Hi, city fire brigades and refinery fire services keep putting out tenders for a tracked robot with a water cannon, so that nobody has to stand in front of hot gas bottles. I'd like us to build one, about 100 a year. It tows its own supply hose in and is worked by radio, and the operator has to see where it drives and where the water lands. The buyers test every figure at acceptance, and their own workshops do the servicing, so wear parts should be ones they can get anywhere.

What it has to do: 30 L/s at 8 bar, proof tested at 12 bar, from a solid jet to a fog of at least 100 degrees. Aim 80 degrees to either side and from 10 below level to 80 up, by hand too if the power is dead. Drag 40 m of charged 65 mm hose over level concrete, and reach 1 m/s without it. Two hours on a charge, 20 minutes of that driving at full power. At most 1.2 m long, 950 mm wide, 1.05 m high with the nozzle lowered for travel, and 330 kg for the tail lift. IP65. It must survive radiant heat, also while the cannon is shut, and frost, because it gets parked wet in unheated garages. If someone hits stop or the power fails, the tracks must hold and the water must shut off. Hoses end in Storz 65, on a G2 1/2 thread. The cannon sits on a DN80 PN10 flange (200 mm across, four M16 on a 160 mm circle), so a brigade can fit its own; that flange must take 4,000 N sideways.

We're a plate welding and machining shop. Castings come from outside, we have no stamping presses or plastic moulds, and two fitters do the assembly.

**Design reasoning**

**What the jet does to the robot**

At 8 bar water leaves at √(2 × 800,000 / 1,000) = 40 m/s, so 30 L/s pushes back with 30 × 40 = 1,200 N. That force shapes the robot more than the driving does. I plan for 280 kg, or 2,750 N of weight. Standing still then needs a friction of 1,200 / 2,750 = 0.44, which rubber on wet concrete should give, though a pull test must confirm it. A much lighter robot would slide, so I use the mass allowance and put the battery low.

The recoil also tips it. The nozzle's tilt axis is 651 mm up, so a level jet gives 1,200 × 0.651 = 780 N m. I measure lengths from the hull's front wall and take the centre of mass to lie under the pan axis, at 482. The simple track drive puts the sprocket straight on a reducer inside the hull, at 738 and well off the ground. The track's footing would then end at the last road wheel, at 721: 2,750 × 0.239 = 660 N m, and the robot goes over backwards. So a chain case on a trailing arm carries the drive to a sprocket at 906, level with the road wheels. Now the weight holds 2,750 × 0.424 = 1,170 N m. The price is a chain on each side to grease and shim.

To the side, the cleats' outer ends are 378 mm from the middle, which gives 1,040 N m. Square to the side and 10 degrees down, the jet takes 880 of that. That is too close on rough ground, so the controller must read an accelerometer and keep the jet's moment under two thirds of the weight's.

**Tracks**

Forty metres of charged hose weigh about 150 kg. At a friction of 0.6, with rolling drag, they need 1,100 N, or 42 N m at each sprocket. Turning on the spot is harder: at a friction of 0.8 I estimate 60 N m. Each side gets a 1.5 kW, 48 V motor through a 20:1 right-angle reducer: 4.8 × 20 × 0.9 = 86 N m at 150 rpm. Eight teeth at 60 mm pitch make that 1.2 m/s. The 10B chain pulls 86 / 0.0457 = 1.9 kN, a twelfth of its breaking load. At the 200 N m peak I estimate 11 kN on the sprocket's outer tapered bearing, against 29 kN static. Spring brakes of 8 N m on the motors hold 160 N m a side when the power goes.

Fixed rollers would be simpler, but on rubble the robot would stand on two or three of them and lose the footing I have just bought. Each side therefore has four 80 mm road wheels on sprung trailing forks with 39 mm of travel, and two front idlers on a sprung rocker. Wheels, idlers and top rollers all run on 6204 bearings, which any workshop can buy.

Each track frame slides onto two stub axles. With the whole robot on one of them, loaded in the middle of the track, the 36 mm neck sees 2,750 × 78 / 4,580 = 47 MPa. The hull's pads are milled after welding, so that the axles stand parallel.

**Keeping water away from 48 volts**

The hull is one 4 mm steel sheet, folded three times into front wall, nose, floor and rear wall, with 5 mm side walls and an 8 mm top frame welded to it. Laser, brake and welding suit 100 a year and need only simple jigs.

A valve inside the hull would be better protected, but its joints would sit beside the electrics. I weld the cannon's whole feed line inside, put the valve behind the rear wall, and keep every joint of that line that can be parted outside the hull. The valve shuts itself in 9 s when its supply fails, and has a hand override.

A bridge in the top frame, 217 mm wide, carries the cannon. The recoil acts 270 mm above it: 324 N m, half to each side, over 217 × 8² / 6 = 2,315 mm³ is 70 MPa. The 4,000 N on the flange acts only 79 mm up and gives about the same. S355 carries both easily.

The deck is sand-cast aluminium with a 6 mm wall inside a solid rim, and 2 degrees of draft. Folded sheet would need welded seams at every bevelled corner, each a place to leak. Under it a stainless ring feeds four spray heads. It branches off ahead of the valve, so the robot can cool itself with the cannon shut. A drip valve opens when the pressure falls and empties the ring before it can freeze.

**Aiming**

Two pipes, one on each side of the nozzle, would balance the water's thrust, but they double the pipes and seals. I use one 65 mm waterway that loops out to the right, inside the tracks' width, and back. The jet's line then crosses both the pan and tilt axes, so the recoil turns neither.

Pan and tilt share one swivel design. The water parts it with 1.2 N/mm² × 4,418 mm² = 5.3 kN at proof pressure; its angular contact bearings take 17 kN static. A worm with a 3.8 degree lead and a 50-tooth wheel locks itself, so aim holds without power. Motor and gears give 0.19 × 15 × 0.8 × 50 × 0.45 = 51 N m. The nozzle with its water, about 14 kg, needs 27 N m even if its centre lies 200 mm out. A handwheel on each worm turns it by hand, 12.5 turns for a quarter circle.

The housings are investment cast in 304, since barrel, motor pad and collar in one piece would be slow to mill from solid. The remaining waterway parts are turned, bent from tube or cut from plate.

At 9 m/s I estimate that valve, bends and pipes cost 2.7 × 0.41 = 1.1 of the 8 bar at the coupling. The 6.9 bar left at the nozzle drive the water out at 37 m/s. A 3.9 mm ring gap round a baffle then passes 900 mm² × 0.9 × 37 m/s = 30 L/s, where 3.7 mm would pass only 28. For the recoil I keep the 1,200 N of a jet without losses. A sleeve, moved 25 mm by an actuator, shapes the jet. Drawn back, it frees the sheet of water, which leaves a lip that stands 58 degrees off the axis.

**Power, leads and building it**

The battery is 48 V, 60 Ah, or 2.9 kWh. Everything on 24 V draws 490 W at most, about 1.1 kWh in two hours with converter losses. The rest drives both motors at 35 A each for about half an hour. One 27 kg block would not pass a reasonable hatch, so there are three 9 kg packs, which go down through a 226 × 210 mm opening. The control tray follows and clamps them.

The stop button cuts the contactor, the track drivers' enable, the aiming relays and the valve. Leads to the cannon run in conduit from a plug in the deck, with 340 mm loose there where full pan needs 300.

The fitters start from a welded, machined and painted hull. They add valve, reducers and motors, then arms and track frames built on the bench, then tracks, chains and covers. Electrics, front panel and deck follow, and last the cannon on its four studs. For a new track, the drive arm swings down and gives 24 mm of slack.

**Check against the brief**

- Flow: 30 L/s by calculation with 8 bar at the coupling. The pipe losses are an estimate, so this is to be tested.
- Proof pressure: the highest hoop stress is 1.2 × 65 / 5.2 = 15 MPa, in the 2.6 mm wall under the swivels' O-ring grooves; valve and spray hose are rated 16 bar. Each robot still to be tested.
- Fog: about 116 degrees from the lip's angle, to be tested. So is the solid jet, which the sleeve's straight bore forms when it stands forward.
- Aim: the motion is met, with 90 degrees each way and -15 to +90. With full flow it is partly missed: square to the side the controller must refuse anything below about 7 degrees up. Straight ahead, a level jet already takes the controller's two thirds of the weight's moment, and 10 degrees down takes about three quarters by my estimate, so that must be refused as well. Weighing must show whether the centre of mass lies further forward. To allow both, tracks further apart and ballast in the nose must be worked out, within 950 mm and 330 kg.
- Aiming by hand: partly met, by the handwheels; effort to be tested. With the power dead, nothing stops the jet tipping the robot onto whoever turns them: the valve's hand override needs a stop that limits the flow, still to be worked out.
- Towing and speed: met, 42 of 86 N m, and 1.2 m/s.
- Two hours with 20 minutes of driving: met on paper, with about 30 minutes.
- Size: met, 1,080 long, 830 wide over the chain cover nuts, 910 high with the nozzle 22 degrees up.
- Mass: 280 kg estimated without the ballast in the nose, to be weighed with it.
- IP65 and radiant heat: to be tested. The valve stands outside the hull, open to heat and knocks, so it needs a guard that shields it from both.
- Frost: partly missed. The spray ring drains itself, but the main line must be drained by hand, with the valve opened and the nozzle lowered; this is a weak spot. Drip valves must empty it too, at the nozzle's elbow and on the cannon's side of the valve. Their places have to be worked out: leads pass close under the elbow, and the feed pipe stands free for only 20 mm between rear wall and flange.
- Stop and power loss: partly met. Spring brakes hold the tracks, with 160 N m a side where the recoil asks for 1,200 × 0.0764 / 2 = 46, and the self-closing valve shuts the cannon in 9 s. The spray heads branch off ahead of that valve and run until the supply hose is shut. A spring-closed valve on the stop circuit must shut their branch too, at the upper end of its hose, so that no water is trapped there to freeze. The pan motor passes 22 mm above the hose's axis there, so the room for this valve has to be worked out, and so has the pressure that it leaves the heads. How long the robot then bears heat uncooled has to be tested.
- Couplings and flange: met, Storz 65 on G2 1/2 and DN80 PN10; 4,000 N gives about 70 MPa in the bridge.
- Sight: met ahead, along the jet and, by daylight, to the rear, with one camera in the front panel, one on the nozzle and one on the deck. Without the last the operator would reverse blind; on the rear wall, valve and coupling would hide part of its view. It shares the front one's video channel, which is switched over for reversing. Reversing in the dark is still missed: both lamps shine ahead, so the rear camera must get an illuminator of its own, as the nozzle's has. Radio range to be tested. The operator's transmitter and screen must still be chosen.
- Wear parts: partly met. Bearings, chain and seals are standard sizes, though the swivels need stainless bearings. The flame-retardant tracks, pivot bushes, sprockets and worm wheels must be ordered, so a set of them goes with each robot. I'd ask the buyers whether that will do.
- Shop limits: met for the parts, with no stampings or moulded plastics among the parts made to drawing. Whether two fitters can assemble 100 a year isn't shown: the hours for each robot have to be worked out.

The model below doesn't yet have the wider-set tracks and the ballast, the stop on the hand override, the main line's drip valves, the spray heads' shut-off valve, the main valve's guard, the controller's accelerometer, the operator's transmitter and screen or the rear camera's illuminator, and all of them hold up its release.

design.py (build123d, millimetres) builds the pieces and their assembly, and ends with product, the parts list, where each made piece names the folder of its shop programs. Its other words: bodies: what moves as one, the first standing still; joins: how the copies of a body hold; joints: a tree, each at 0 in the pose drawn; stops: copies that meet at the end of a range; couples: gears, screws, belts and cables; springs: their two ends; cables: drawn only; order: each copy with the way it comes from, and how far; show: about six seconds of the product at work; yearly: how many are made in a year; spec: the ratings, loads, sizes and flows of such a product; drives: what moves each axis; tools: tool points with their payload; tolerances: datums, sizes and fits that matter, by piece. Part 1 of 5:

FILE: design.py
"""Tracked firefighting robot with an electric water monitor, 30 L/s.

x runs to the robot's left, y to its rear, z up; the origin lies on the floor under the hull's front wall.
In the running gear, u is measured outward from the middle of a track.
"""
from math import acos, asin, atan2, copysign, cos, degrees, dist, hypot, pi, radians, sin, sqrt, tan

from build123d import *


# ---------------------------------------------------------------- sizes

SIDES = (1, -1)
BOTH = (1, -1)
CLEAR = {3: 3.4, 4: 4.5, 5: 5.5, 6: 6.6, 8: 9, 10: 11, 16: 18}
PITCH = {3: 0.5, 4: 0.7, 5: 0.8, 6: 1, 8: 1.25, 10: 1.5, 12: 1.75, 16: 2}
PIPE_THREAD = (75.18, 2.309)  # G2 1/2
SPRAY_THREAD = (20.96, 1.814)  # G1/2
SUNK_HEAD = 11.2  # ISO 10642 M5
SHIM_T = 0.5  # a pack of shims is made up to measure; it is drawn as one, at its mean thickness

# Hull
HULL_W, HULL_L = 450, 800
FLOOR_Z, NOSE_Z = 85, 210
NOSE_Y = NOSE_Z - FLOOR_Z
WALL_T, BELLY_T, BELLY_R = 5, 4, 5
FRAME_Z, FRAME_T = 373, 8
FLOOR_TOP, FRAME_TOP = FLOOR_Z + BELLY_T, FRAME_Z + FRAME_T
WINDOW_W, WINDOWS = 400, ((25, 380), (597, 775))
BELLY_PATH = [(0, FRAME_Z), (0, NOSE_Z), (NOSE_Y, FLOOR_Z), (HULL_L, FLOOR_Z), (HULL_L, FRAME_Z)]
NOSE_W, NOSE_L, NOSE_T = HULL_W, 170, 3
NOSE_SCREWS = [(60 * i, 70 * e) for e in BOTH for i in range(-3, 4)]
TOW_X, TOW_Z, TOW_T = 130, 135, 10
SIDE_SCREWS = [(10, 366), (10, 317)]
DRAIN = (0, 750, FLOOR_Z)

# Front panel
PANEL_W, PANEL_H, PANEL_T, PANEL_Z, PANEL_BEVEL = 444, 148, 10, 287, 4
GASKET_T, SQUEEZE = 1.2, 0.2  # a gasket as fitted, and the share by which it is squeezed
CLINCH_HOLE = 8.7  # for a self-clinching nut M6
OPENING = (392, 96)
PANEL_SCREWS = [(80 * i, 60 * e - 2) for e in BOTH for i in range(-2, 3)] + [(204 * e, -2) for e in BOTH]
LAMP_X, LAMP_WINDOW, LAMP_FRAME, LAMP_FRAME_T = 122, (118, 54), (140, 80), 3
LAMP_SCREWS = [(38 * a, 22 * b) for a in BOTH for b in BOTH] + [(53 * a, 0) for a in BOTH]
FRAME_SCREWS = [(45 * a, 35 * b) for a in BOTH for b in BOTH]
BEZEL_D, BEZEL_PCD, LENS_D, EYE_SCREW_X, LENS_WINDOW = 74, 86, 18, 32, (76, 35)
BEZEL_FLANGE, BEZEL_BACK, LAMP_FACE, EYE_FACE = 94, -3 - GASKET_T, (116, 54), (76, 40)

# Deck
DECK_Z, RIM_Z, TOP_Z, DECK_T = 383, 400, 434, 6
RIM_W, BEVEL_W, LEDGE_W, POCKET_Z, DRAFT = 18, 67, 24, 403, 2
DECK_SCREWS = ([(80 * i + 40, 10) for i in range(-3, 3)] + [(100 * i + 50, HULL_L - 10) for i in range(-2, 2)]
               + [(s * (HULL_W / 2 - 10), 25 + 125 * i) for s in SIDES for i in range(7)])
DECK_HOLE, SPRAY_HOLE = 6, 22  # wide, since the pedestal locates the deck and the spray ring is a weldment
# Pockets in the bevels: (along the edge, in from the edge)
END_POCKETS = [[(76, 21), (152, 21), (130, 60), (93, 60), (97, 42)], [(32, 21), (66, 21), (87, 42), (83, 60), (32, 60)]]
SIDE_POCKETS = [[(172, 21), (214, 21), (236, 60), (150, 60)], [(266, 21), (354, 21), (326, 60), (280, 60)],
                [(420, 21), (528, 21), (542, 60), (392, 60)], [(564, 21), (732, 21), (714, 60), (578, 60)]]
HATCH_W, HATCH_Y, HATCH_T, HATCH_RIM = 260, (118, 400), 4, 17
HATCH_HOLE = (HATCH_W - 2 * HATCH_RIM, 135, 345)
HATCH_SCREWS = ([(122 * s, 126 + 66 * i) for s in SIDES for i in range(5)]
                + [(61 * i, y) for y in (126, 353) for i in (-1, 0, 1)])
HATCH_GROOVES = [(55 * s, 160 + 32 * i, 25 * s) for s in SIDES for i in range(6)]
GROOVE = (90, 10, 1.5)
SPRAY_X, SPRAY_Y, SPRAY_Z = 115, (88, 600), 393
RING_D, RING_WALL, RING_R, RING_Y, RING_BOW, RING_BOW_Y = 20, 2, 40, (72, 670), 16, (150, 578)
SPRAY_STUB, FEED_STUB = (7, 9.8, 12), (13, 14.8, 18)  # bore, spigot and neck
BEACON, SPRAY_FEED, DECK_SOCKET, REAR_CAMERA = (100, 712), (0, RING_Y[1]), (-28, 626), (-100, 712)
# Branch, hose, elbow and feed stub have one bore: of 8 bar at the inlet the four heads get about 3, at 2.3 L/s
ELBOW_RISE, ELBOW_REACH, UNION_L, HOSE_D, HOSE_BORE, HOSE_PITCH = 76, 66, 14, (19, 22), FEED_STUB[0], 8
ELBOW_BAND = (35, 6)
STUB_TOP = TOP_Z - DECK_T - GASKET_T - SPRAY_Z
# When the pressure falls, a drip valve in the rear wall opens and the ring runs empty, vented by its heads
DRIP, DRIP_Y, DRIP_D, DRIP_WALL, DRIP_R, DRIP_SUNK, DRIP_BOSS = (SPRAY_X, 345), 610, 12, 1, 24, 2.2, (34, 24)
DRIP_WALL_T = BELLY_T + DRIP_BOSS[1]
DRIP_STUB_Y = HULL_L - DRIP_WALL_T - GASKET_T - STUB_TOP
DRIP_PATH = [(0, 0, SPRAY_Z - RING_D / 2 + DRIP_SUNK - DRIP[1]), (0, 0, 0), (0, DRIP_STUB_Y + RING_D / 2 - DRIP_Y, 0)]

# Waterway. It is all welded inside the hull; the valve and every joint that can be parted lie behind the rear wall
PAN_Y, FEED_Z, FEED_D, FEED_WALL, FEED_R = 482, 290, 76, 4, 114
VALVE_Y, VALVE_L, FEED_FLANGE_T, FEED_PCD = 858, 46, 15, 145
FEED_END, INLET_END, COLUMN_D, COLUMN_WALL = VALVE_Y - VALVE_L / 2 - 2, 972, 127, 6
BRANCH_Y, BRANCH_L, BRANCH_HOLE = 922, 32, 18
STORZ_SPAN, STORZ_LUG = 81, (9, 24, 13)  # Storz 65, measured between its lugs
RING_SPLAY = RING_BOW / (RING_BOW_Y[0] - SPRAY_Y[0])
RING_SIDE = [(SPRAY_X - RING_SPLAY * (SPRAY_Y[0] - RING_Y[0]), RING_Y[0]), (SPRAY_X + RING_BOW, RING_BOW_Y[0]), (SPRAY_X + RING_BOW, PAN_Y),
             (SPRAY_X, RING_BOW_Y[1]), (SPRAY_X, RING_Y[1])]
RING_PATH = RING_SIDE + [(-x, y) for x, y in RING_SIDE[::-1]]
PEDESTAL_D, PEDESTAL_Z, PEDESTAL_TOP, FEED_TOP = 234, 426, 458, 446
FLANGE_D, FLANGE_PCD, FLANGE_Z, FLANGE_T, WATERWAY = 200, 160, 460, 20, 65  # DN80 PN10, four bolts

# Rear wall fittings (x, z)
STOP, POWER, FUSE, GAUGE, SOCKET = (-180, 280), (-130, 280), (-50, 150), (-108, 335), (50, 150)
AERIALS, REAR_GLAND = ((-190, 335), (-150, 335)), (165, 352)

# Track: 150 x 60 x 39
TRACK_X, TRACK_W, BELT_T, TREAD_H, TRACK_PITCH, LINKS, CORD = 325, 150, 10, 14, 60, 39, 3.5
LUG_U, LUG_H, LUG_L, LUG_START = (22, 40), 18, (26, 12), 6
BELT_Z = BELT_T + TREAD_H
UPPER, UPPER_D = (25, 220), 130
LOWER_D = 140
LOWER = (110, BELT_Z + LOWER_D / 2)
ROLLER, ROLLER_D = (540, 318), 80
SPROCKET_TEETH, SPROCKET_T, SPROCKET_U = 8, 15, 24
SPROCKET_D = round(SPROCKET_TEETH * TRACK_PITCH / pi - 2 * CORD, 1)
# ISO 606 10B-1: 1.9 kN at 86 N m, 28 MPa in its joints, a twelfth of its breaking load
CHAIN_PITCH, CHAIN_TEETH, CHAIN_SPAN, CHAIN_U, ROLLER_CHAIN_D, TOOTH_W = 15.875, 18, 12, 61, 10.16, 9
CHAIN_R = CHAIN_PITCH / 2 / sin(pi / CHAIN_TEETH)
ARM_L, ARM_ANGLE = CHAIN_SPAN * CHAIN_PITCH - 1.4, -27  # 1.4 short, which the chain's rails take up
SPROCKET = (906.4, BELT_Z + SPROCKET_D / 2)  # level with the road wheels; the loop is then 2340 long on the cords
DRIVE = (SPROCKET[0] - ARM_L * cos(radians(ARM_ANGLE)), SPROCKET[1] - ARM_L * sin(radians(ARM_ANGLE)))
LOOP = [(*LOWER, LOWER_D / 2), (*SPROCKET, SPROCKET_D / 2), (*ROLLER, ROLLER_D / 2), (*UPPER, UPPER_D / 2)]

# Track frame
WALL_U = HULL_W / 2 - TRACK_X
PIVOT, MOUNT = (222, 175), (450, 175)
PAD_D, PAD_T, STUB_FLANGE_T, STUB_PCD, STUB_D, STUB_PILOT = 100, 11, 11, 72, 30, 36  # both plates are faced after welding
PLATE_T, PLATE_U, FORK_U = 6, 30, 22
OUTER_U, HUB_U, NARROW_U = PLATE_U + PLATE_T, FORK_U + PLATE_T, 19
HUB_D, DISC_U, DISC_W, DISC_RIM, DISC_BOSS = 56, 43, 24, 6, 36
# Diameter, where the hub ends, depth of the recess, lightening holes
DISCS = {"upper idler": (UPPER_D, HUB_U, 10, 30), "lower idler": (LOWER_D, HUB_U, 10, 32), "top roller": (ROLLER_D, NARROW_U, 5, 0)}
SKIRT_U, SKIRT_T, SKIRT_PCD, GUN_HOLE = DISC_U + DISC_W + 2, 3, 34, 18  # the idlers swing behind the side plate
PILLARS = ((612, 213), (612, 168))
SKIRT = [(80, 268), (97, 246), (100, 214), (118, 207), (146, 188), (172, 158), (189, 122), (193, 95), (228, 95), (243, 107),
         (262, 128), (420, 127), (434, 102), (468, 102), (481, 126), (635, 126), (635, 205), (627, 235), (643, 247),
         (643, 260), (584, 288), (565, 272), (515, 272), (498, 285), (458, 285), (438, 298), (427, 321)]
TIGHT, PIN_HOLE = 0.02, 9.97  # pressed bearing seats N7, damper pins U7
SHOCK_L, TOP_PIN, ROCKER_LEAN = 115, (268, 250), 5
ROCKER_EAR = (TOP_PIN[0] - SHOCK_L * cos(radians(ROCKER_LEAN)), TOP_PIN[1] - SHOCK_L * sin(radians(ROCKER_LEAN)))
WHEEL_D, FORK_Z, FORK_REACH, PLATE_Z = 80, 121, 65, 104
WHEEL_Z = BELT_Z + WHEEL_D / 2
FORK_SHOULDER, FORK_TUBE, ROCKER_TUBE, FRAME_SLEEVE = 80, (28, 20), (44, 35), (38, STUB_D + 0.1)
FORKS = [242 + 138 * i for i in range(4)]
FORK_BUSH, ROCKER_BUSH = (16.07, FORK_TUBE[1], 28, 16), (STUB_D + 0.08, ROCKER_TUBE[1], 46, 20)  # bore, seat, flange and length
BUSH_PRESS = 0.002  # of the seat's diameter; the bore closes by nearly as much
PIVOT_CORD, GREASE_GROOVE, FORK_NIPPLE = 2.5, (2, 0.5), -110  # a fork's nipple points down and ahead, below the frame
# A fork has two holes for its damper's pin, so that each damper stands square to its lever at half bump. The wheel's load rises
# from 240 to 550 N, and the bump rubber ends the travel at 22 degrees, with the wheel's screws 3 below the frame
FORK_EARS, SHOCK_LEAN, FORK_RANGE = ((36, -10), (36, 10)), (85, 110, 85, 108), (-10, 22)
SHOCK_FEET = [(y + ear[0], FORK_Z + ear[1]) for y, ear in zip(FORKS, 2 * FORK_EARS)]
SHOCK_TOPS = [(y + SHOCK_L * cos(radians(a)), z + SHOCK_L * sin(radians(a))) for (y, z), a in zip(SHOCK_FEET, SHOCK_LEAN)]

# Final drive
TUBE_D, ARM_T, ARM_HUB_U, ARM_PCD, ARM_FLANGE_D, ARM_FLANGE_T, JACK_R = 62, 20, 20, 96, 120, 11, 76
JACK_BLOCK, JACK_Y, ARM_SWING = (20, 18, 16), 38, 12  # swung down, the arm gives 24 mm of slack for fitting the track
ARM_RELIEF_R = WHEEL_D / 2 + 4
CASE_U, CASE_H, CASE_R, CASE_WALL, CASE_FLOOR, COVER_T, COVER_EDGE = 43, 29, 61, 5, 6, 6, 1.5
CASE_LIP, COVER_SPIGOT, COVER_CORD = 3, 3.5, 2.5
# A rail, screwed to the wall over a shim, holds each run of the chain 7 inward; 5.5 more of shims take up 1 % of wear
RAIL_END, RAIL_R, RAIL_T, RAIL_NOSE, RAIL_SCREW, RAIL_SHIM = 40, 20, 11, 12, 30, (110, 14, 1)
RAIL_Y = CASE_R - CASE_WALL - RAIL_SHIM[2] - RAIL_T
CASE_SEAL, STUD_HOLE = (35, 42, 4), 6.2
CASE_STUDS = [(t, 20 * e) for t in (74, 110) for e in BOTH]
KEY_W, KEY_H, KEY_SUNK, KEY_WAY, SHAFT_D = 8, 7, 4, 3.3, 25  # DIN 6885
DRIVE_KEY = (-165, 70)  # middle and length
# Chain wheels and sprockets sit on hexagons: 47 MPa on the flanks at 86 N m, 110 at 200; the end screws carry no torque
HEX, HEX_PILOT, HEX_BLANK, HEX_U = 21, 21.2, 24.6, (CASE_U - 0.5, SPROCKET_U - 0.5)
TAPER = (25.4, 50.29, 14.22)  # L44643L/L44610, back to back: 11 kN on the outer one at 200 N m, against 29 kN static
CONE_W, CUP_W, END_FLOAT = 14.73, 10.67, 0.08
CONE_U, CUP_DEPTH = ARM_HUB_U - CONE_W, TAPER[2] + END_FLOAT / 2
GUIDE_U, GUIDE_D, GUIDE_WEB, GUIDE_PCD = (14, LUG_U[0] - 1.5), (68, 144), 6, 84
SHAFT_END, AXLE_END = 67.5, -38.5
CAP_T, CAP_PILOT, END_HOLE = 10, (14, 4), 26
REDUCER, REDUCER_L, REDUCER_SPIGOT, REDUCER_BOLT, MOTOR_SIZE, MOTOR_BOLT = 115, 117.5, 75, 48, 110, 46

# Electrics. The tray and the three packs under it pass through the hatch
BATTERY, BATTERY_Y, MAT_T, PLUG_Z, PLUG_L = (126, 164, 220), sum(HATCH_HOLE[1:]) / 2, 5, 185, 20
PACKS, FENCE_Y = [((BATTERY[0] + 1) * i, BATTERY_Y) for i in (-1, 0, 1)], BATTERY[1] / 2 + 11
POSTS = [(85 * s, BATTERY_Y + e * FENCE_Y) for e in BOTH for s in SIDES]
BATTERY_STOPS = [(s * (1.5 * BATTERY[0] + 12), BATTERY_Y + 50 * e) for s in SIDES for e in BOTH] + [(0, BATTERY_Y + e * FENCE_Y) for e in BOTH]
STOP_SIZE, MAT, TRAY = (20, 30), (110, 150), (222, 206)
BOSS_D, BOSS_H, BOSS_HOLE, TRAY_T = 20, 18, 14, 5
BOSS_TOP, TRAY_Z = FLOOR_TOP + BOSS_H, FLOOR_TOP + BATTERY[2] + 2 * MAT_T
POWER_SCREWS = [(80 * s, y) for s in SIDES for y in (372, 700)]
BOARD_AT, BOARD, BOARD_T, STANDOFF = Location((0, BATTERY_Y), 90), (160, 120), 2.4, 12
BOARD_HOLES = [(a * (BOARD[0] / 2 - 5), b * (BOARD[1] / 2 - 5)) for a in BOTH for b in BOTH]
SOCKETS = {"supply": (-57, 50), "motors": (-22, 50), "sensors": (16, 50), "bus": (42, 50), "stop": (59, 50), "valve": (72, 20), "radio": (72, -2),
           "contactor": (72, -21.5), "precharge": (72, -37),
           "left lamp": (56, -52), "camera": (0, -52), "right lamp": (-56, -52), "video": (-72, -30), "beacon": (-72, -8)}
# Units on the two plates: size of the case, and where they stand
UNITS = {"Motor driver": ((80, 130, 48), [(44, 462), (-44, 462)]), "DC converter": ((74, 120, 40), [(-48, 618)]),
         "Contactor": ((44, 50, 62), [(55, 590)]), "Precharge unit": ((44, 44, 34), [(45, 666)]), "Main fuse": ((48, 64, 34), [(86, 280)]),
         "Radio receiver": ((48, 50, 24), [(86, 195)]), "Video transmitter": ((48, 100, 28), [(-86, BATTERY_Y)])}
POWER_UNITS, TRAY_UNITS, UNIT_EAR = list(UNITS)[:4], list(UNITS)[4:], 6

# Swivel, used for pan and tilt: z runs from the cover's outer face toward the housing's flange
PAN_Z, SWIVEL_L, ELBOW_FLANGE_T, SOCKET_DEPTH, SPINDLE_END = 520, 130, 10, 3, -5
HOUSING_D, COVER_D, NECK_D, COLLAR_D = 122, 128, 90, 106
COVER_Z, NECK_Z, COVER_PCD, COLLAR_PCD = 20, (92, 116), 114, 94
COVER_SUNK, COVER_HOLE = 7.5, 10.5  # the screws' counterbores, and their holes, which end short of the stop pin's seat
SHIM_WAYS = (60, 240)  # the cover's half shims slide in past the motor's pad
SPINDLE_D, SEAT_D, SEAL_D, ROOM_D = 80, 100, 75, 105.5
BEARING_Z, WHEEL_Z0, WHEEL_W, SENSOR_Z, SENSOR_Y = (10, 68), 46, 20, 36, 11
MODULE, WORM_TEETH, WORM_D, HELIX, BACKLASH, HOB_R = 2, 50, 30, 3.8, 0.15, 17
WORM_LEAD, WORM_Y, WORM_Z, WORM_HALF = 6.3, 65.1, WHEEL_Z0 + WHEEL_W / 2, 20
BARREL_D, BARREL_X, WORM_BORE, CAP_PCD = 54, (-64, 54), 37, 45
MOTOR_END_D, WORM_BEARING_W, THRUST_RING_L = 42, 9, 4.5
MOTOR_END_DEPTH = THRUST_RING_L + WORM_BEARING_W + 0.1
GEAR_SIZE, GEAR_OFFSET, GEAR_BOLT, GEAR_L, GEARHEAD_L, GEAR_SEAM, GEAR_MOTOR_L = 90, 18, 36.75, 62, 56, 49, 208
BOX_X, BOX_W, BOX_Z, BOX_DEPTH, BOX_WALL, BOX_SCREW_Z, TERMINAL_Z = 63, 52, (26, 88), 39, 2.5, 52, 72
CONDUIT_D, LEAD_D, ENTRY_D, ENTRY_X, ENTRY_Y, HANDWHEEL_X, HANDWHEEL_PIN = 16, 5, 19, 24, 12, 91, -10
PAN_RANGE, TILT_RANGE = (-90, 90), (-15, 90)
# A limit screw's head covers its switch, 1.7 away, 12.5 degrees before the middle of the box, and meets the stop pin 2.8 degrees further on
LIMIT_LEAD, LIMIT_RING_D, STOP_PIN = 12.5, 93, (6, 16)
WEEPS, CLIP_X, CLIP_OUT = ((90, 85.2), (180, 81)), 30, 14.5
RATING_PLATE, RATING_AT, RIVET_ANGLES, RIVET_HOLE, RIVET_SEAT = (77, 50, 0.5), (-135, 51), (4, 73), 2.2, 1.9  # degrees, height and thickness; where it starts
WHEEL_BORE, NOSE_D = SPINDLE_D + 0.1, SEAL_D - 0.5

# Monitor
PIPE_D, PIPE_WALL, BEND_R, LOOP_DROP, ELEVATION = 76, 5.5, 90, 33.5, 22
LOOP_Z = PAN_Z + SWIVEL_L + ELBOW_FLANGE_T + BEND_R
TILT_X = SPINDLE_END - BEND_R
TILT_Y, TILT_Z = PAN_Y - 2 * BEND_R * cos(radians(LOOP_DROP)), LOOP_Z - 2 * BEND_R * sin(radians(LOOP_DROP))
# Where the limit screws stand on the pan and tilt rings
LIMITS = ((PAN_RANGE[1] + LIMIT_LEAD, PAN_RANGE[0] - LIMIT_LEAD), (ELEVATION - TILT_RANGE[0] + LIMIT_LEAD, ELEVATION - TILT_RANGE[1] - LIMIT_LEAD))
LOOP_RUN = -TILT_X + SWIVEL_L + ELBOW_FLANGE_T - BEND_R
LOOP_END = (SOCKET_DEPTH - BEND_R - LOOP_RUN, TILT_Y - PAN_Y, TILT_Z - LOOP_Z + BEND_R)

# Nozzle: z runs along the jet from the tilt axis
NIPPLE_Z, BODY_Z, SPIDER_Z, SLEEVE_Z, BELL_Z, MOUTH_Z = 128, 168, (188, 208), 232, 334, 390
NIPPLE_D, BODY_D, SLIDE_D, SLEEVE_D, BELL_D, BAFFLE_Z = 94, 96, 88, 108, 146, 352
GUIDE_RING, GUIDE_RING_Z, SLEEVE_SEAL_Z = (85.1, 88.1, 6.3), (261, 336), (280, 328)
LIP_D, LIP_DEPTH, BAFFLE_RIM = 81, 5, 1.5  # the sheet of water follows the lip's cone, and leaves about 60 degrees off the axis
NIPPLE_SEAM, NIPPLE_HOLES = 150, (-57, 123)
STROKE = (-21, 4)
PUSH_ANGLE, PUSH_R, POST_Z, EYE_OUT = 10, 80, (137, 319), 17
PISTON_Z, ROD_D, PIN_ENDS = 224, 18, (6.2, 7.7)
NIPPLE_FLAT, SADDLE_TOP, SADDLE = 45, 58, (48, 28)
CAMERA_AT, CAMERA_SIZE, CAMERA_Z, BRACKET_T = (14, 123), 70, (130, 272), 6
BRACKET_Z, BRACKET_W, BRACKET_R, BRACKET_HOLES = 148, 36, 12, (-9, 9)
BRACKET_TOP = CAMERA_AT[1] - CAMERA_SIZE / 2
BRACKET_PATH = [(CAMERA_AT[0] + 14, BRACKET_TOP), (-NIPPLE_FLAT - BRACKET_T, BRACKET_TOP), (-NIPPLE_FLAT - BRACKET_T, -11)]

# ---------------------------------------------------------------- sketches

LOW = (Align.CENTER, Align.CENTER, Align.MIN)
HIGH = (Align.CENTER, Align.CENTER, Align.MAX)
CUT = Mode.SUBTRACT


def polar(r, angle, centre=(0, 0)):
    return centre[0] + r * cos(radians(angle)), centre[1] + r * sin(radians(angle))


def turned(point, angle, centre):
    return polar(dist(point, centre), degrees(atan2(point[1] - centre[1], point[0] - centre[0])) + angle, centre)


def bolt_circle(d, count, start=0):
    return [polar(d / 2, start + 360 * i / count) for i in range(count)]


def square(half):
    return [(a * half, b * half) for a in BOTH for b in BOTH]


def polygon(points, radius=0, plane=Plane.XY):
    """A closed outline, its corners rounded."""
    turn = sum(a[0] * b[1] - a[1] * b[0] for a, b in zip(points, [*points[1:], points[0]]))
    with BuildSketch(plane) as sketch:
        Polygon(*(points if turn > 0 else points[::-1]), align=None)
        if radius:
            fillet(sketch.vertices(), radius)
    return sketch.sketch


def steps(start, outside, inside=(), edge=0.5):
    """Half section of a round piece. A step is (diameter, to z), a cone (diameter, diameter, to z);
    outer corners get a lead-in chamfer, grooves stay sharp."""
    def side(rows, sign):
        points, z = [], start
        for i, (*d, end) in enumerate(rows):
            sunk = [0 < k < len(rows) - 1 and all(sign * (rows[k][0] - n) < 0 for n in (rows[k - 1][-2], rows[k + 1][0]))
                    for k in (i - 1, i + 1)]
            points += [(d[0] / 2, z, not sunk[0]), (d[-1] / 2, end, not sunk[1])]
            z = end
        return points

    corners = side(outside, 1) + side(inside or [(0, outside[-1][-1])], -1)[::-1]
    corners = [p for i, p in enumerate(corners) if dist(p[:2], corners[i - 1][:2]) > 1e-6]
    points = []
    for i, (r, z, free) in enumerate(corners):
        here, before, after = Vector(r, z), Vector(*corners[i - 1][:2]), Vector(*corners[(i + 1) % len(corners)][:2])
        a, b = here - before, after - here
        if edge and free and r and abs(a.dot(b)) < 1e-6 and a.cross(b).Z > 0 and min(a.length, b.length) > 0.45:
            c = min(edge, 0.4 * min(a.length, b.length))
            points += [tuple(here - a.normalized() * c)[:2], tuple(here + b.normalized() * c)[:2]]
        elif (r or max(before.X, after.X)) and abs(a.cross(b).Z) > 1e-9:
            points.append((r, z))
    return polygon(points, plane=Plane.XZ)


def wraps(circles):
    """For circles (x, y, r) in anticlockwise order: the outward angles at which a band meets and leaves each.
    A circle with a negative radius presses on the band from outside."""
    out = [degrees(atan2(b[1] - a[1], b[0] - a[0]) - acos((a[2] - b[2]) / dist(a[:2], b[:2])))
           for a, b in zip(circles, [*circles[1:], circles[0]])]
    return [(out[i - 1], out[i - 1] + (out[i] - out[i - 1]) % copysign(360, c[2])) for i, c in enumerate(circles)]


def band(circles, grow=0):
    """The outline of a band drawn round circles."""
    arcs = [[polar(c[2] + grow, t, c) for t in (a, (a + b) / 2, b)] for c, (a, b) in zip(circles, wraps(circles))]
    with BuildSketch() as sketch:
        with BuildLine():
            for i, arc in enumerate(arcs):
                ThreePointArc(*arc)
                Line(arc[2], arcs[(i + 1) % len(arcs)][0])
        make_face()
    return sketch.sketch


def links(circles, count, cord, first):
    """Even stations (x, y, outward angle) on a band, spaced along a line that lies cord outside the circles."""
    angles, runs = wraps(circles), []
    for i, (c, (a, b)) in enumerate(zip(circles, angles)):
        following = circles[(i + 1) % len(circles)]
        runs += [(radians(b - a) * (c[2] + cord), c, a, b), (dist(polar(c[2], b, c), polar(following[2], b, following)), c, b, b)]
    length, stations = sum(run[0] for run in runs), []
    for k in range(count):
        s = (first + k * length / count) % length
        for run, c, a, b in runs:
            if s <= run:
                angle = a + (b - a) * s / run
                stations.append((*polar(s * (a == b), angle + 90, polar(c[2], angle, c)), angle))
                break
            s -= run
    return stations


def strip(path, thickness, radius, plane):
    """The section of a bent sheet; path is its outer face, and the metal lies to the left of it."""
    with BuildSketch(plane) as sketch:
        with BuildLine():
            FilletPolyline(*path, radius=radius + thickness)
            offset(amount=thickness, side=Side.LEFT)
        make_face()
    return sketch.sketch


def annulus(outside, wall, plane):
    with BuildSketch(plane) as sketch:
        Circle(outside / 2)
        Circle(outside / 2 - wall, mode=CUT)
    return sketch.sketch


def gasket(outline, fitted=GASKET_T):
    """A flat gasket as it is cut, thicker than its gap."""
    with BuildPart() as sheet:
        extrude(outline, fitted / (1 - SQUEEZE))
    return sheet.part


def frame_outline(outside, window, screws=(), clear=0, radius=6):
    with BuildSketch() as sketch:
        RectangleRounded(*outside, 4)
        RectangleRounded(*window, radius, mode=CUT)
        if screws:
            with Locations(screws):
                Circle(clear / 2, mode=CUT)
    return sketch.sketch


def keyway(bore, width, depth, angle=0):
    """The section of a keyway in a hub."""
    return polygon([polar(hypot(x, y), angle + degrees(atan2(y, x)))
                    for x, y in ((1, -width / 2), (bore / 2 + depth, -width / 2), (bore / 2 + depth, width / 2), (1, width / 2))])


def key_seats(keys, floor):
    """Round-ended key seats in a shaft along z, on its +x side."""
    with BuildSketch(Plane.YZ.offset(floor)) as sketch:
        for middle, length in keys:
            with Locations((0, middle)):
                SlotOverall(length, KEY_W, rotation=90)
    return sketch.sketch


def hexagon(flats, z=0):
    return polygon(bolt_circle(flats / cos(pi / 6), 6), plane=Plane.XY.offset(z))


def lead_in(bore, mouth, way, size=0.5):
    """Half section of a 30 degree lead-in at a bore's mouth; the bore runs on along z (way 1) or against it."""
    inner = mouth + way * size / tan(radians(30))
    return polygon([(0, mouth), (bore / 2 + size, mouth), (bore / 2, inner), (0, inner)], plane=Plane.XZ)


def at(origin, z=(0, 0, 1), x=None):
    """A place whose z axis points along z."""
    return Plane(origin, x or ((0, 1, 0) if abs(z[0]) > 0.9 else (1, 0, 0)), z).location


LUGS = links(LOOP, LINKS, CORD, LUG_START)
SPROCKET_TURN = min(LUGS, key=lambda lug: abs((lug[2] + 194) % 360 - 180))[2] % (360 / SPROCKET_TEETH)

# ---------------------------------------------------------------- hull


def make_side_wall():
    with BuildPart() as wall:
        with BuildSketch() as sketch:
            add(polygon(BELLY_PATH))
            fillet([v for v in sketch.vertices() if v.Y < FRAME_Z], BELLY_R + BELLY_T)
            with Locations(DRIVE):
                Circle(REDUCER_SPIGOT / 2 + 0.05, mode=CUT)
                with Locations(bolt_circle(ARM_PCD, 4, 45)):
                    Circle(CLEAR[10] / 2, mode=CUT)
                with Locations(square(REDUCER_BOLT)):
                    Circle(CLEAR[8] / 2, mode=CUT)
        extrude(amount=WALL_T)
        with Locations(SIDE_SCREWS):
            Hole(2.5)
    return wall.part


FRONT = at((0, 0, PANEL_Z), (0, -1, 0))
NOSE = at((0, NOSE_Y / 2, (NOSE_Z + FLOOR_Z) / 2), (0, -1, -1))
REAR_HOLES = {22.5: (STOP, POWER, FUSE, GAUGE, SOCKET, DRIP), 20.5: (*AERIALS, REAR_GLAND), FEED_D + 0.2: ((0, FEED_Z),)}


def on_rear(point, out=0):
    return at((point[0], HULL_L + out, point[1]), (0, 1, 0))


def make_belly():
    """Front wall, nose, floor and rear wall in one folded sheet."""
    with BuildPart() as belly:
        extrude(strip(BELLY_PATH, BELLY_T, BELLY_R, Plane.YZ), HULL_W / 2 - WALL_T, both=True)
        with BuildSketch(Plane(FRONT)):
            RectangleRounded(*OPENING, 6)
        extrude(amount=-BELLY_T, mode=CUT)
        with Locations([FRONT * Pos(*p) for p in PANEL_SCREWS]):
            Hole(CLINCH_HOLE / 2, BELLY_T)
        with Locations([NOSE * Pos(*p) for p in NOSE_SCREWS]):
            Hole(2, BELLY_T)
        for d, points in REAR_HOLES.items():
            with Locations([on_rear(p) for p in points]):
                Hole(d / 2, BELLY_T)
        with Locations(DRAIN):
            Hole(10.25, BELLY_T)
    return belly.part


def make_top_frame():
    """Carries the deck's screws; its bridge carries the monitor."""
    with BuildPart() as frame:
        with BuildSketch():
            with Locations((0, HULL_L / 2)):
                RectangleRounded(HULL_W, HULL_L, 2)
            for front, rear in WINDOWS:
                with Locations((0, (front + rear) / 2)):
                    RectangleRounded(WINDOW_W, rear - front, 8, mode=CUT)
            with Locations((0, PAN_Y)):
                Circle(45, mode=CUT)
        extrude(amount=FRAME_T)
        with Locations(DECK_SCREWS):
            Hole(2.5)
    return frame.part


def make_mount_pad():
    with BuildPart() as pad:
        with BuildSketch():
            Circle(PAD_D / 2)
            Circle((STUB_PILOT + 0.05) / 2, mode=CUT)
        extrude(amount=PAD_T)
        with Locations(bolt_circle(STUB_PCD, 4, 45)):
            Hole(5)
    return pad.part


def make_jack_block():
    with BuildPart() as block:
        Box(*JACK_BLOCK, align=LOW)
        with Locations(at((0, 0, 8), (1, 0, 0))):
            Hole(4)
    return block.part


def make_tow_eye():
    with BuildPart() as eye:
        with BuildSketch():
            with BuildLine():
                Polyline((32, 26), (0, 26), (0, -26), (32, -26))
                ThreePointArc((32, -26), (58, 0), (32, 26))
            make_face()
            with Locations((32, 0)):
                Circle(13, mode=CUT)
        extrude(amount=TOW_T)
    return eye.part


def make_floor_boss():
    """Its hole is blind, so that the hull's floor stays whole."""
    with BuildPart() as boss:
        Cylinder(BOSS_D / 2, BOSS_H, align=LOW)
        with Locations((0, 0, BOSS_H)):
            Hole(4, BOSS_HOLE)
    return boss.part


def make_drip_boss():
    """Reaches out from under the top frame, so that the drip pipe lifts out with the deck."""
    with BuildPart() as boss:
        revolve(steps(0, [DRIP_BOSS], [(SPRAY_HOLE, DRIP_BOSS[1])]), Axis.Z)
    return boss.part


def make_battery_stop():
    with BuildPart() as stop:
        Cylinder(STOP_SIZE[0] / 2, STOP_SIZE[1], align=LOW)
    return stop.part


def make_pedestal_tube():
    with BuildPart() as tube:
        extrude(annulus(COLUMN_D, COLUMN_WALL, Plane.XY), PEDESTAL_Z - FRAME_TOP)
    return tube.part


def make_pedestal():
    with BuildPart() as pedestal:
        revolve(steps(PEDESTAL_Z, [(PEDESTAL_D, 429), (PEDESTAL_D - 4.4, 433), (PEDESTAL_D, 436), (PEDESTAL_D, FLANGE_D + 2, PEDESTAL_TOP)],
                      [(FEED_D + 0.3, FEED_TOP), (WATERWAY + 1, PEDESTAL_TOP)]), Axis.Z)
        with Locations([(*p, PEDESTAL_TOP) for p in bolt_circle(FLANGE_PCD, 4, 45)]):
            Hole(8, 26)
    return pedestal.part


def make_feed_elbow():
    with BuildPart() as elbow:
        with BuildLine():
            FilletPolyline((0, 0, FEED_TOP - FEED_Z), (0, 0, 0), (0, FEED_END - PAN_Y, 0), radius=FEED_R)
        sweep(annulus(FEED_D, FEED_WALL, Plane.XY.offset(FEED_TOP - FEED_Z)))
    return elbow.part


def slip_on_flange(holes):  # DN65 PN16
    with BuildPart() as flange:
        with BuildSketch():
            Circle(92.5)
            Circle(FEED_D / 2 + 0.15, mode=CUT)
        extrude(amount=FEED_FLANGE_T)
        with Locations(bolt_circle(FEED_PCD, 4, 45)):
            Hole(holes / 2)
    return flange.part


def make_feed_flange():  # tapped for the valve's bolts
    return slip_on_flange(16)


def make_inlet_flange():
    """Comes off with the inlet pipe, so that the bolts draw it up to the valve's rubber seat."""
    return slip_on_flange(CLEAR[16])


def make_inlet_pipe():  # ends in G2 1/2
    with BuildPart() as pipe:
        revolve(steps(VALVE_Y + VALVE_L / 2 + 2, [(FEED_D, INLET_END - 27), (71.6, INLET_END - 22), (PIPE_THREAD[0], INLET_END - 2),
                                                  (PIPE_THREAD[0], 71.2, INLET_END)], [(64, INLET_END)]), Axis.Z)
        with Locations(at((FEED_D / 2, 0, BRANCH_Y), (1, 0, 0))):
            Hole(BRANCH_HOLE / 2, 12)
    return pipe.part


def make_branch_socket():
    """Leaves the inlet ahead of the valve, so that the sprinklers run with the jet off."""
    with BuildPart() as socket:
        revolve(steps(-5, [(BRANCH_HOLE - 0.2, 0), (24, BRANCH_L - 19), (18, BRANCH_L - 15), (SPRAY_THREAD[0], BRANCH_L - 1.5),
                           (SPRAY_THREAD[0], 18, BRANCH_L)], [(HOSE_BORE, BRANCH_L)]), Axis.Z)
    return socket.part


def make_nose_plate():
    with BuildPart() as plate:
        with BuildSketch():
            RectangleRounded(NOSE_W, NOSE_L, 3)
            with Locations(NOSE_SCREWS):
                Circle(CLEAR[4] / 2, mode=CUT)
        extrude(amount=NOSE_T)
    return plate.part


def make_front_panel():
    with BuildPart() as panel:
        with BuildSketch():
            RectangleRounded(PANEL_W, PANEL_H, 6)
            with Locations([(s * LAMP_X, 0) for s in SIDES]):
                RectangleRounded(*LAMP_WINDOW, 5, mode=CUT)
            Circle(BEZEL_D / 2 + 0.1, mode=CUT)
        extrude(amount=PANEL_T)
        chamfer(panel.edges().group_by(Axis.Z)[-1], PANEL_BEVEL)
        with Locations(PANEL_SCREWS):
            Hole(CLEAR[6] / 2)
        with Locations([(s * LAMP_X + x, y) for s in SIDES for x, y in FRAME_SCREWS]):
            Hole(2, 8)
        with Locations(bolt_circle(BEZEL_PCD, 4, 45)):
            Hole(1.5, 7.5)
    return panel.part


def make_panel_gasket():
    return gasket(frame_outline((PANEL_W - 6, PANEL_H - 4), OPENING, PANEL_SCREWS, CLEAR[6]))


def make_lamp_gasket():
    return gasket(frame_outline(LAMP_FRAME, LAMP_WINDOW, FRAME_SCREWS, CLEAR[4], 5))


def make_lens_gasket():
    return gasket(frame_outline(LAMP_FACE, LENS_WINDOW, LAMP_SCREWS, CLEAR[3]))


def make_bezel_gasket():
    with BuildSketch() as outline:
        Circle(BEZEL_FLANGE / 2)
        Circle(BEZEL_D / 2 + 0.1, mode=CUT)
        with Locations(bolt_circle(BEZEL_PCD, 4, 45)):
            Circle(CLEAR[3] / 2, mode=CUT)
    return gasket(outline.sketch)


def make_eye_gasket():
    with BuildSketch() as outline:
        RectangleRounded(*EYE_FACE, 5)
        Circle(LENS_D / 2 + 0.1, mode=CUT)
        with GridLocations(2 * EYE_SCREW_X, 1, 2, 1):
            Circle(CLEAR[3] / 2, mode=CUT)
    return gasket(outline.sketch)


def make_lamp_frame():
    with BuildPart() as frame:
        with BuildSketch():
            RectangleRounded(*LAMP_FRAME, 4)
            RectangleRounded(*LENS_WINDOW, 6, mode=CUT)
            with Locations(LAMP_SCREWS):
                Circle(CLEAR[3] / 2, mode=CUT)
            with Locations(FRAME_SCREWS):
                Circle(CLEAR[4] / 2, mode=CUT)
        extrude(amount=LAMP_FRAME_T)
    return frame.part


def make_camera_bezel():
    with BuildPart() as bezel:
        revolve(steps(BEZEL_BACK, [(BEZEL_FLANGE, -GASKET_T), (BEZEL_D - 0.1, 5)], [(LENS_D + 0.2, 5)]), Axis.Z)
        with Locations(bolt_circle(BEZEL_PCD, 4, 45) + [(e * EYE_SCREW_X, 0) for e in BOTH]):
            Hole(CLEAR[3] / 2)
    return bezel.part


# ---------------------------------------------------------------- deck


def deck_level(inset, z, radius):
    x, y = HULL_W / 2 - inset, HULL_L - inset
    return polygon([(-x, inset), (x, inset), (x, y), (-x, y)], radius, Plane.XY.offset(z))


def deck_pockets():
    ends = [[(s * x, y if front else HULL_L - y) for x, y in p] for p in END_POCKETS for s in SIDES for front in (True, False)]
    return ends + [[(s * (HULL_W / 2 - inset), y) for y, inset in p] for p in SIDE_POCKETS for s in SIDES]


def deck_pocket(outline):
    with BuildPart() as pocket:
        extrude(polygon(outline, 4, Plane.XY.offset(POCKET_Z)), TOP_Z - POCKET_Z, taper=-DRAFT)
        fillet(pocket.edges().group_by(Axis.Z)[0], 2.5)
    return pocket.part


def deck_hollow():
    """Follows the bevels and the pockets, so that the wall is even."""
    ledge = POCKET_Z - DECK_T
    with BuildPart() as hollow:
        loft([deck_level(LEDGE_W - 0.7, DECK_Z - 5, 10), deck_level(LEDGE_W, ledge, 10), deck_level(BEVEL_W + 2, TOP_Z - DECK_T, 10)], ruled=True)
        for pocket in deck_pockets():
            grown = Face(polygon(pocket, 4).face().outer_wire().offset_2d(DECK_T))
            extrude(Pos(Z=ledge) * grown, TOP_Z - ledge, dir=(0, 0, 1), mode=CUT)
    return hollow.part


def deck_casting(stock=0):
    """The deck as cast; stock is left on its underside and in the pedestal's bore."""
    lean, under = tan(radians(DRAFT)), TOP_Z - DECK_T
    with BuildPart() as deck:
        loft([deck_level(-stock * lean, DECK_Z - stock, 3), deck_level((RIM_Z - DECK_Z) * lean, RIM_Z, 3)])
        loft([deck_level(RIM_W, RIM_Z, 3), deck_level(BEVEL_W, TOP_Z, 3)])
        add(deck_hollow(), mode=CUT)
        for pocket in deck_pockets():
            add(deck_pocket(pocket), mode=CUT)
        with BuildSketch(Plane.XY.offset(under)):
            with Locations((0, sum(HATCH_HOLE[1:]) / 2)):
                RectangleRounded(HATCH_HOLE[0], HATCH_HOLE[2] - HATCH_HOLE[1], 12)
        extrude(amount=DECK_T, taper=-DRAFT, mode=CUT)
        with BuildSketch(Plane.XY.offset(under)):
            with Locations((0, PAN_Y)):
                Circle(PEDESTAL_D / 2 + 0.15 - stock)
        extrude(amount=DECK_T, taper=-DRAFT if stock else 0, mode=CUT)
    return deck.part


SPRINKLERS = [(s * SPRAY_X, y) for y in SPRAY_Y for s in SIDES]
SPRAY_PORTS = [*SPRINKLERS, SPRAY_FEED]


def make_deck():
    with BuildPart() as deck:
        add(deck_casting())
        add(Pos(Y=PAN_Y) * revolve(lead_in(PEDESTAL_D + 0.3, TOP_Z - DECK_T, 1, 1), Axis.Z, mode=Mode.PRIVATE), mode=CUT)
        with Locations([(*p, RIM_Z) for p in DECK_SCREWS]):
            Hole(DECK_HOLE / 2)
        with Locations([(*p, TOP_Z) for p in HATCH_SCREWS]):
            Hole(2, DECK_T)
        with Locations([(*p, TOP_Z) for p in SPRAY_PORTS]):
            Hole(SPRAY_HOLE / 2, DECK_T)
        with Locations([(*p, TOP_Z) for p in (BEACON, DECK_SOCKET, REAR_CAMERA)]):
            Hole(10.25, DECK_T)
    return deck.part


def make_deck_gasket():
    with BuildSketch() as outline:
        add(deck_level(0.5, 0, 3))
        add(deck_level(LEDGE_W - 2, 0, 8), mode=CUT)
        with Locations(DECK_SCREWS):
            Circle(CLEAR[5] / 2, mode=CUT)
    return gasket(outline.sketch, DECK_Z - FRAME_TOP)


def hatch_outline():
    with BuildSketch() as sketch:
        with Locations((0, sum(HATCH_Y) / 2)):
            Rectangle(HATCH_W, HATCH_Y[1] - HATCH_Y[0])
        with Locations((0, PAN_Y)):
            Circle(PEDESTAL_D / 2 + 4, mode=CUT)
        fillet(sketch.vertices(), 5)
        with Locations(HATCH_SCREWS):
            Circle(CLEAR[4] / 2, mode=CUT)
    return sketch.sketch


def make_hatch():
    with BuildPart() as hatch:
        extrude(hatch_outline(), HATCH_T)
        with BuildSketch(Plane.XY.offset(HATCH_T)):
            with Locations([Location((x, y), angle) for x, y, angle in HATCH_GROOVES]):
                SlotOverall(*GROOVE[:2])
        extrude(amount=-GROOVE[2], mode=CUT)
    return hatch.part


def make_hatch_gasket():
    with BuildSketch() as outline:
        add(hatch_outline())
        with Locations((0, sum(HATCH_HOLE[1:]) / 2)):
            RectangleRounded(HATCH_HOLE[0], HATCH_HOLE[2] - HATCH_HOLE[1], 12, mode=CUT)
    return gasket(outline.sketch)


def make_spray_gasket():
    """Seals a stub to the deck or the drip boss from inside, so that a weeping thread leaks outward."""
    return gasket(annulus(28, 3.5, Plane.XY))


# The ring's holes: place, diameter and depth
RING_HOLES = [*((Pos(*p, RING_D / 2), SPRAY_STUB[1] + 0.2, 6) for p in SPRINKLERS), (Pos(*SPRAY_FEED, RING_D / 2), FEED_STUB[1] + 0.2, 8),
              (at((DRIP[0], DRIP_Y, -RING_D / 2), (0, 0, -1)), DRIP_D + 0.2, 6)]


def make_spray_ring():  # bowed to clear the hatch's opening and the pedestal
    with BuildPart() as ring:
        with BuildLine():
            FilletPolyline(*RING_PATH, radius=RING_R)
        sweep(annulus(RING_D, RING_WALL, Plane(RING_PATH[0], (0, 0, 1), (RING_SPLAY, 1, 0))))
        for place, d, depth in RING_HOLES:
            with Locations(place):
                Hole(d / 2, depth)
    return ring.part


def ring_stub(bore, spigot, neck):
    """Its neck leaves the seam on the ring open to the torch."""
    start = int(sqrt(RING_D ** 2 - spigot ** 2) / 2 - 0.5)
    with BuildPart() as stub:
        revolve(steps(start, [(spigot, RING_D / 2), (neck, STUB_TOP - 20), (neck, 28, STUB_TOP - 18), (28, STUB_TOP)],
                      [(bore, STUB_TOP - 16), (SPRAY_THREAD[0], STUB_TOP)], 0.3), Axis.Z)
    return stub.part


def make_spray_stub():
    return ring_stub(*SPRAY_STUB)


def make_feed_stub():
    return ring_stub(*FEED_STUB)


def make_drip_pipe():
    """Welded into the ring's underside; a stub on its end takes the drip valve."""
    with BuildPart() as pipe:
        with BuildLine():
            FilletPolyline(*DRIP_PATH, radius=DRIP_R)
        sweep(annulus(DRIP_D, DRIP_WALL, Plane(DRIP_PATH[0])))
    return pipe.part


def make_spray_plug():
    with BuildPart() as plug:
        revolve(steps(-3, [(RING_D, 0), (RING_D - 4.2, 5)]), Axis.Z)
    return plug.part

def make_flange_gasket():
    with BuildSketch() as outline:
        Circle(FLANGE_D / 2)
        Circle(WATERWAY / 2 + 1, mode=CUT)
        with Locations(bolt_circle(FLANGE_PCD, 4, 45)):
            Circle(CLEAR[16] / 2, mode=CUT)
    return gasket(outline.sketch, FLANGE_Z - PEDESTAL_TOP)


# ---------------------------------------------------------------- electrics' carriers


def unit_screws(name):
    (_, length, _), spots = UNITS[name]
    return [(x, y + e * (length / 2 + UNIT_EAR)) for x, y in spots for e in BOTH]


def make_battery_pad():
    with BuildPart() as pad:
        with BuildSketch():
            RectangleRounded(*MAT, 10)
        extrude(amount=MAT_T + 2)  # squeezed to its gap by the control tray
    return pad.part


def make_battery_post():
    with BuildPart() as post:
        length = TRAY_Z - BOSS_TOP
        revolve(steps(-10, [(6.4, 8, -9.2), (8, -2.5), (6.2, 0), (20, length)], [(0, length - 20), (8, length)]), Axis.Z)
        with Locations(at((0, 0, length - 40), (1, 0, 0))):  # for a tommy bar
            Hole(3)
    return post.part


def make_control_tray():
    """Holds the packs down and carries the control board, the main fuse and the radios."""
    with BuildPart() as tray:
        with BuildSketch():
            with Locations((0, BATTERY_Y)):
                RectangleRounded(*TRAY, 12)
            with Locations(POSTS):
                Circle(CLEAR[8] / 2, mode=CUT)
        extrude(amount=TRAY_T)
        with Locations([BOARD_AT * Pos(*p) for p in BOARD_HOLES]):
            Hole(2.1)
        with Locations([p for name in TRAY_UNITS for p in unit_screws(name)]):
            Hole(2)
    return tray.part


def make_power_plate():
    with BuildPart() as plate:
        with BuildSketch():
            with Locations((0, (POWER_SCREWS[0][1] + POWER_SCREWS[1][1]) / 2)):
                RectangleRounded(180, POWER_SCREWS[1][1] - POWER_SCREWS[0][1] + 18, 6)
            with Locations(POWER_SCREWS):
                Circle(CLEAR[8] / 2, mode=CUT)
        extrude(amount=TRAY_T)
        with Locations([p for name in POWER_UNITS for p in unit_screws(name)]):
            Hole(2)
    return plate.part


def make_control_board():
    with BuildPart() as board:
        with BuildSketch():
            Rectangle(*BOARD)
            with Locations(BOARD_HOLES):
                Circle(1.6, mode=CUT)
        extrude(amount=BOARD_T)
    return board.part


# ---------------------------------------------------------------- track frame and wheels


STUB_END = OUTER_U + 16
GREASE_WAY = STUB_END + 4.5


def stub_axle_section():
    return steps(WALL_U + 4, [(STUB_PILOT, WALL_U + PAD_T + STUB_FLANGE_T), (44, -OUTER_U), (STUB_D - 0.05, OUTER_U), (20.8, OUTER_U + 4),
                              (24, STUB_END - 1.5), (24, 21, STUB_END)])


def make_stub_axle():
    """Grease passes from a nipple in its end to the room between the rocker's bushes."""
    with BuildPart() as stub:
        revolve(stub_axle_section(), Axis.Z)
        with Locations((0, 0, STUB_END)):
            Hole(2.5, GREASE_WAY)
            Hole(3, 9)
        with Locations(at((STUB_D / 2, 0, 0), (1, 0, 0))):
            Hole(1.5, STUB_D / 2)
    return stub.part


def make_stub_flange():
    with BuildPart() as flange:
        with BuildSketch():
            Circle(PAD_D / 2)
            Circle(STUB_PILOT / 2 + 0.15, mode=CUT)
            with Locations(bolt_circle(STUB_PCD, 4, 45)):
                Circle(CLEAR[10] / 2, mode=CUT)
        extrude(amount=STUB_FLANGE_T)
    return flange.part


def cap_nut_section(d, end, *beyond):
    return steps(OUTER_U, [(d, end)], [(24, OUTER_U + 18), (24.6, OUTER_U + 22), *(beyond or [(0, end)])])


def make_pivot_cap():
    """Nut of the front stub axle. It is backed off to the next quarter turn; the side plate, screwed to its face, then locks it.
    A grease gun reaches the axle's nipple through both."""
    with BuildPart() as cap:
        revolve(cap_nut_section(46, SKIRT_U, (22, OUTER_U + 24), (GUN_HOLE, SKIRT_U)), Axis.Z)
        with Locations([(*p, SKIRT_U) for p in bolt_circle(SKIRT_PCD, 4)]):
            Hole(2, 10)
        with Locations([at((*polar(23, a), OUTER_U + 8), (*polar(1, a), 0)) for a in (45, 225)]):  # for a pin spanner
            Hole(3, 5)
    return cap.part


def make_mount_cap():
    """Nut of the rear stub axle; its end stands through the side plate."""
    with BuildPart() as cap:
        revolve(cap_nut_section(38, SKIRT_U + 7), Axis.Z)
        with Locations([at((*polar(19, a), OUTER_U + 10), (*polar(1, a), 0)) for a in (45, 225)]):  # for a pin spanner
            Hole(3, 3.5)
    return cap.part


def make_frame_plate():
    outline = [(222, PLATE_Z), (678, PLATE_Z), (678, 256), (290, 270), (250, 266), (192, 200), (192, 150)]
    with BuildPart() as plate:
        with BuildSketch():
            add(polygon(outline, 10))
            for window in ([(275, 140), (395, 140), (395, 205), (275, 205)], [(495, 145), (580, 145), (580, 205), (495, 205)]):
                add(polygon(window, 15), mode=CUT)
            with Locations(MOUNT):
                Circle(19.15, mode=CUT)
            with Locations(PIVOT):
                Circle(FRAME_SLEEVE[1] / 2, mode=CUT)
        extrude(amount=PLATE_T)
        with Locations([(y, FORK_Z) for y in FORKS]):
            Hole(8.05)
        with Locations(TOP_PIN, *SHOCK_TOPS):
            Hole(5.1)
        with Locations(*PILLARS):
            Hole(4)
    return plate.part


def make_frame_sleeve():
    with BuildPart() as sleeve:
        revolve(bush_tube_section(*FRAME_SLEEVE, half=OUTER_U), Axis.Z)
    return sleeve.part


def make_roller_post():
    with BuildPart() as post:
        with BuildSketch():
            add(band([(*MOUNT, 27), (*ROLLER, 36)]))
            with Locations(MOUNT):
                Circle(19.15, mode=CUT)
            with Locations(ROLLER):
                Circle(HUB_D / 2 + 0.15, mode=CUT)
        extrude(amount=10)
    return post.part


def seat_steps(bore, mouth, floor, stock):
    """A bearing seat with its lead-in, read from the lower end; stock is left in it until the hub is welded."""
    lead = 0.5 + stock / 2
    if mouth < floor:
        return [(bore + 1, bore - stock, mouth + lead), (bore - stock, floor)]
    return [(bore - stock, mouth - lead), (bore - stock, bore + 1, mouth)]


def hub_section(d, half, seat=47, width=14, stock=0):
    """A hub with a bearing seat at each end."""
    return steps(-half, [(d, half)], [*seat_steps(seat - TIGHT, -half, width - half, stock), (seat - 6, half - width),
                                      *seat_steps(seat - TIGHT, half, half - width, stock)])


def bush_tube_section(d, bore, stock=0, half=HUB_U):
    return steps(-half, [(d, half)], [*seat_steps(bore, -half, 0, stock), *seat_steps(bore, half, 0, stock)])


def make_idler_hub():
    with BuildPart() as hub:
        revolve(hub_section(HUB_D, HUB_U), Axis.Z)
    return hub.part


def make_roller_hub():
    with BuildPart() as hub:
        revolve(hub_section(HUB_D, NARROW_U), Axis.Z)
    return hub.part


def make_rocker_plate():
    with BuildPart() as plate:
        with BuildSketch():
            add(band([(*LOWER, 36), (*PIVOT, 29), (*ROCKER_EAR, 13), (*UPPER, 36)]))
            with Locations(UPPER, LOWER):
                Circle(HUB_D / 2 + 0.15, mode=CUT)
            with Locations(PIVOT):
                Circle(22.15, mode=CUT)
            with Locations((122, 182)):
                Circle(32, mode=CUT)
        extrude(amount=PLATE_T)
        with Locations(ROCKER_EAR):
            Hole(PIN_HOLE / 2)
    return plate.part


def make_rocker_tube():
    with BuildPart() as tube:
        revolve(bush_tube_section(*ROCKER_TUBE), Axis.Z)
    return tube.part


def pivot_bush(bore, outside, flange, length):
    """A groove leads the grease along it; the O-ring round its flange keeps water out and lets old grease pass."""
    with BuildPart() as bush:
        revolve(steps(HUB_U - length, [(outside * (1 + BUSH_PRESS), HUB_U), (flange, PLATE_U - 0.2)], [(bore, PLATE_U - 0.2)], 0.3), Axis.Z)
        extrude(keyway(bore, *GREASE_GROOVE), PLATE_U, mode=CUT)
    return bush.part


def make_rocker_bush():
    return pivot_bush(*ROCKER_BUSH)


def live_axle_section(half):
    """An axle that turns with its two discs; a collar stands between its bearings."""
    seat = DISC_U + DISC_W - 1
    right = [(20.01, half), (19.96, seat), (9.4, seat + 3), (12, seat + 21.7), (12, 9.4, seat + 23)]
    left = [(9.4, 12, -seat - 21.7), (12, -seat - 3), (9.4, -seat), (19.96, -half), (20.01, 14 - half)]
    return steps(-seat - 23, [*left, (26, half - 14), *right])


def make_idler_axle():
    with BuildPart() as axle:
        revolve(live_axle_section(HUB_U), Axis.Z)
    return axle.part


def make_roller_axle():
    with BuildPart() as axle:
        revolve(live_axle_section(NARROW_U), Axis.Z)
    return axle.part
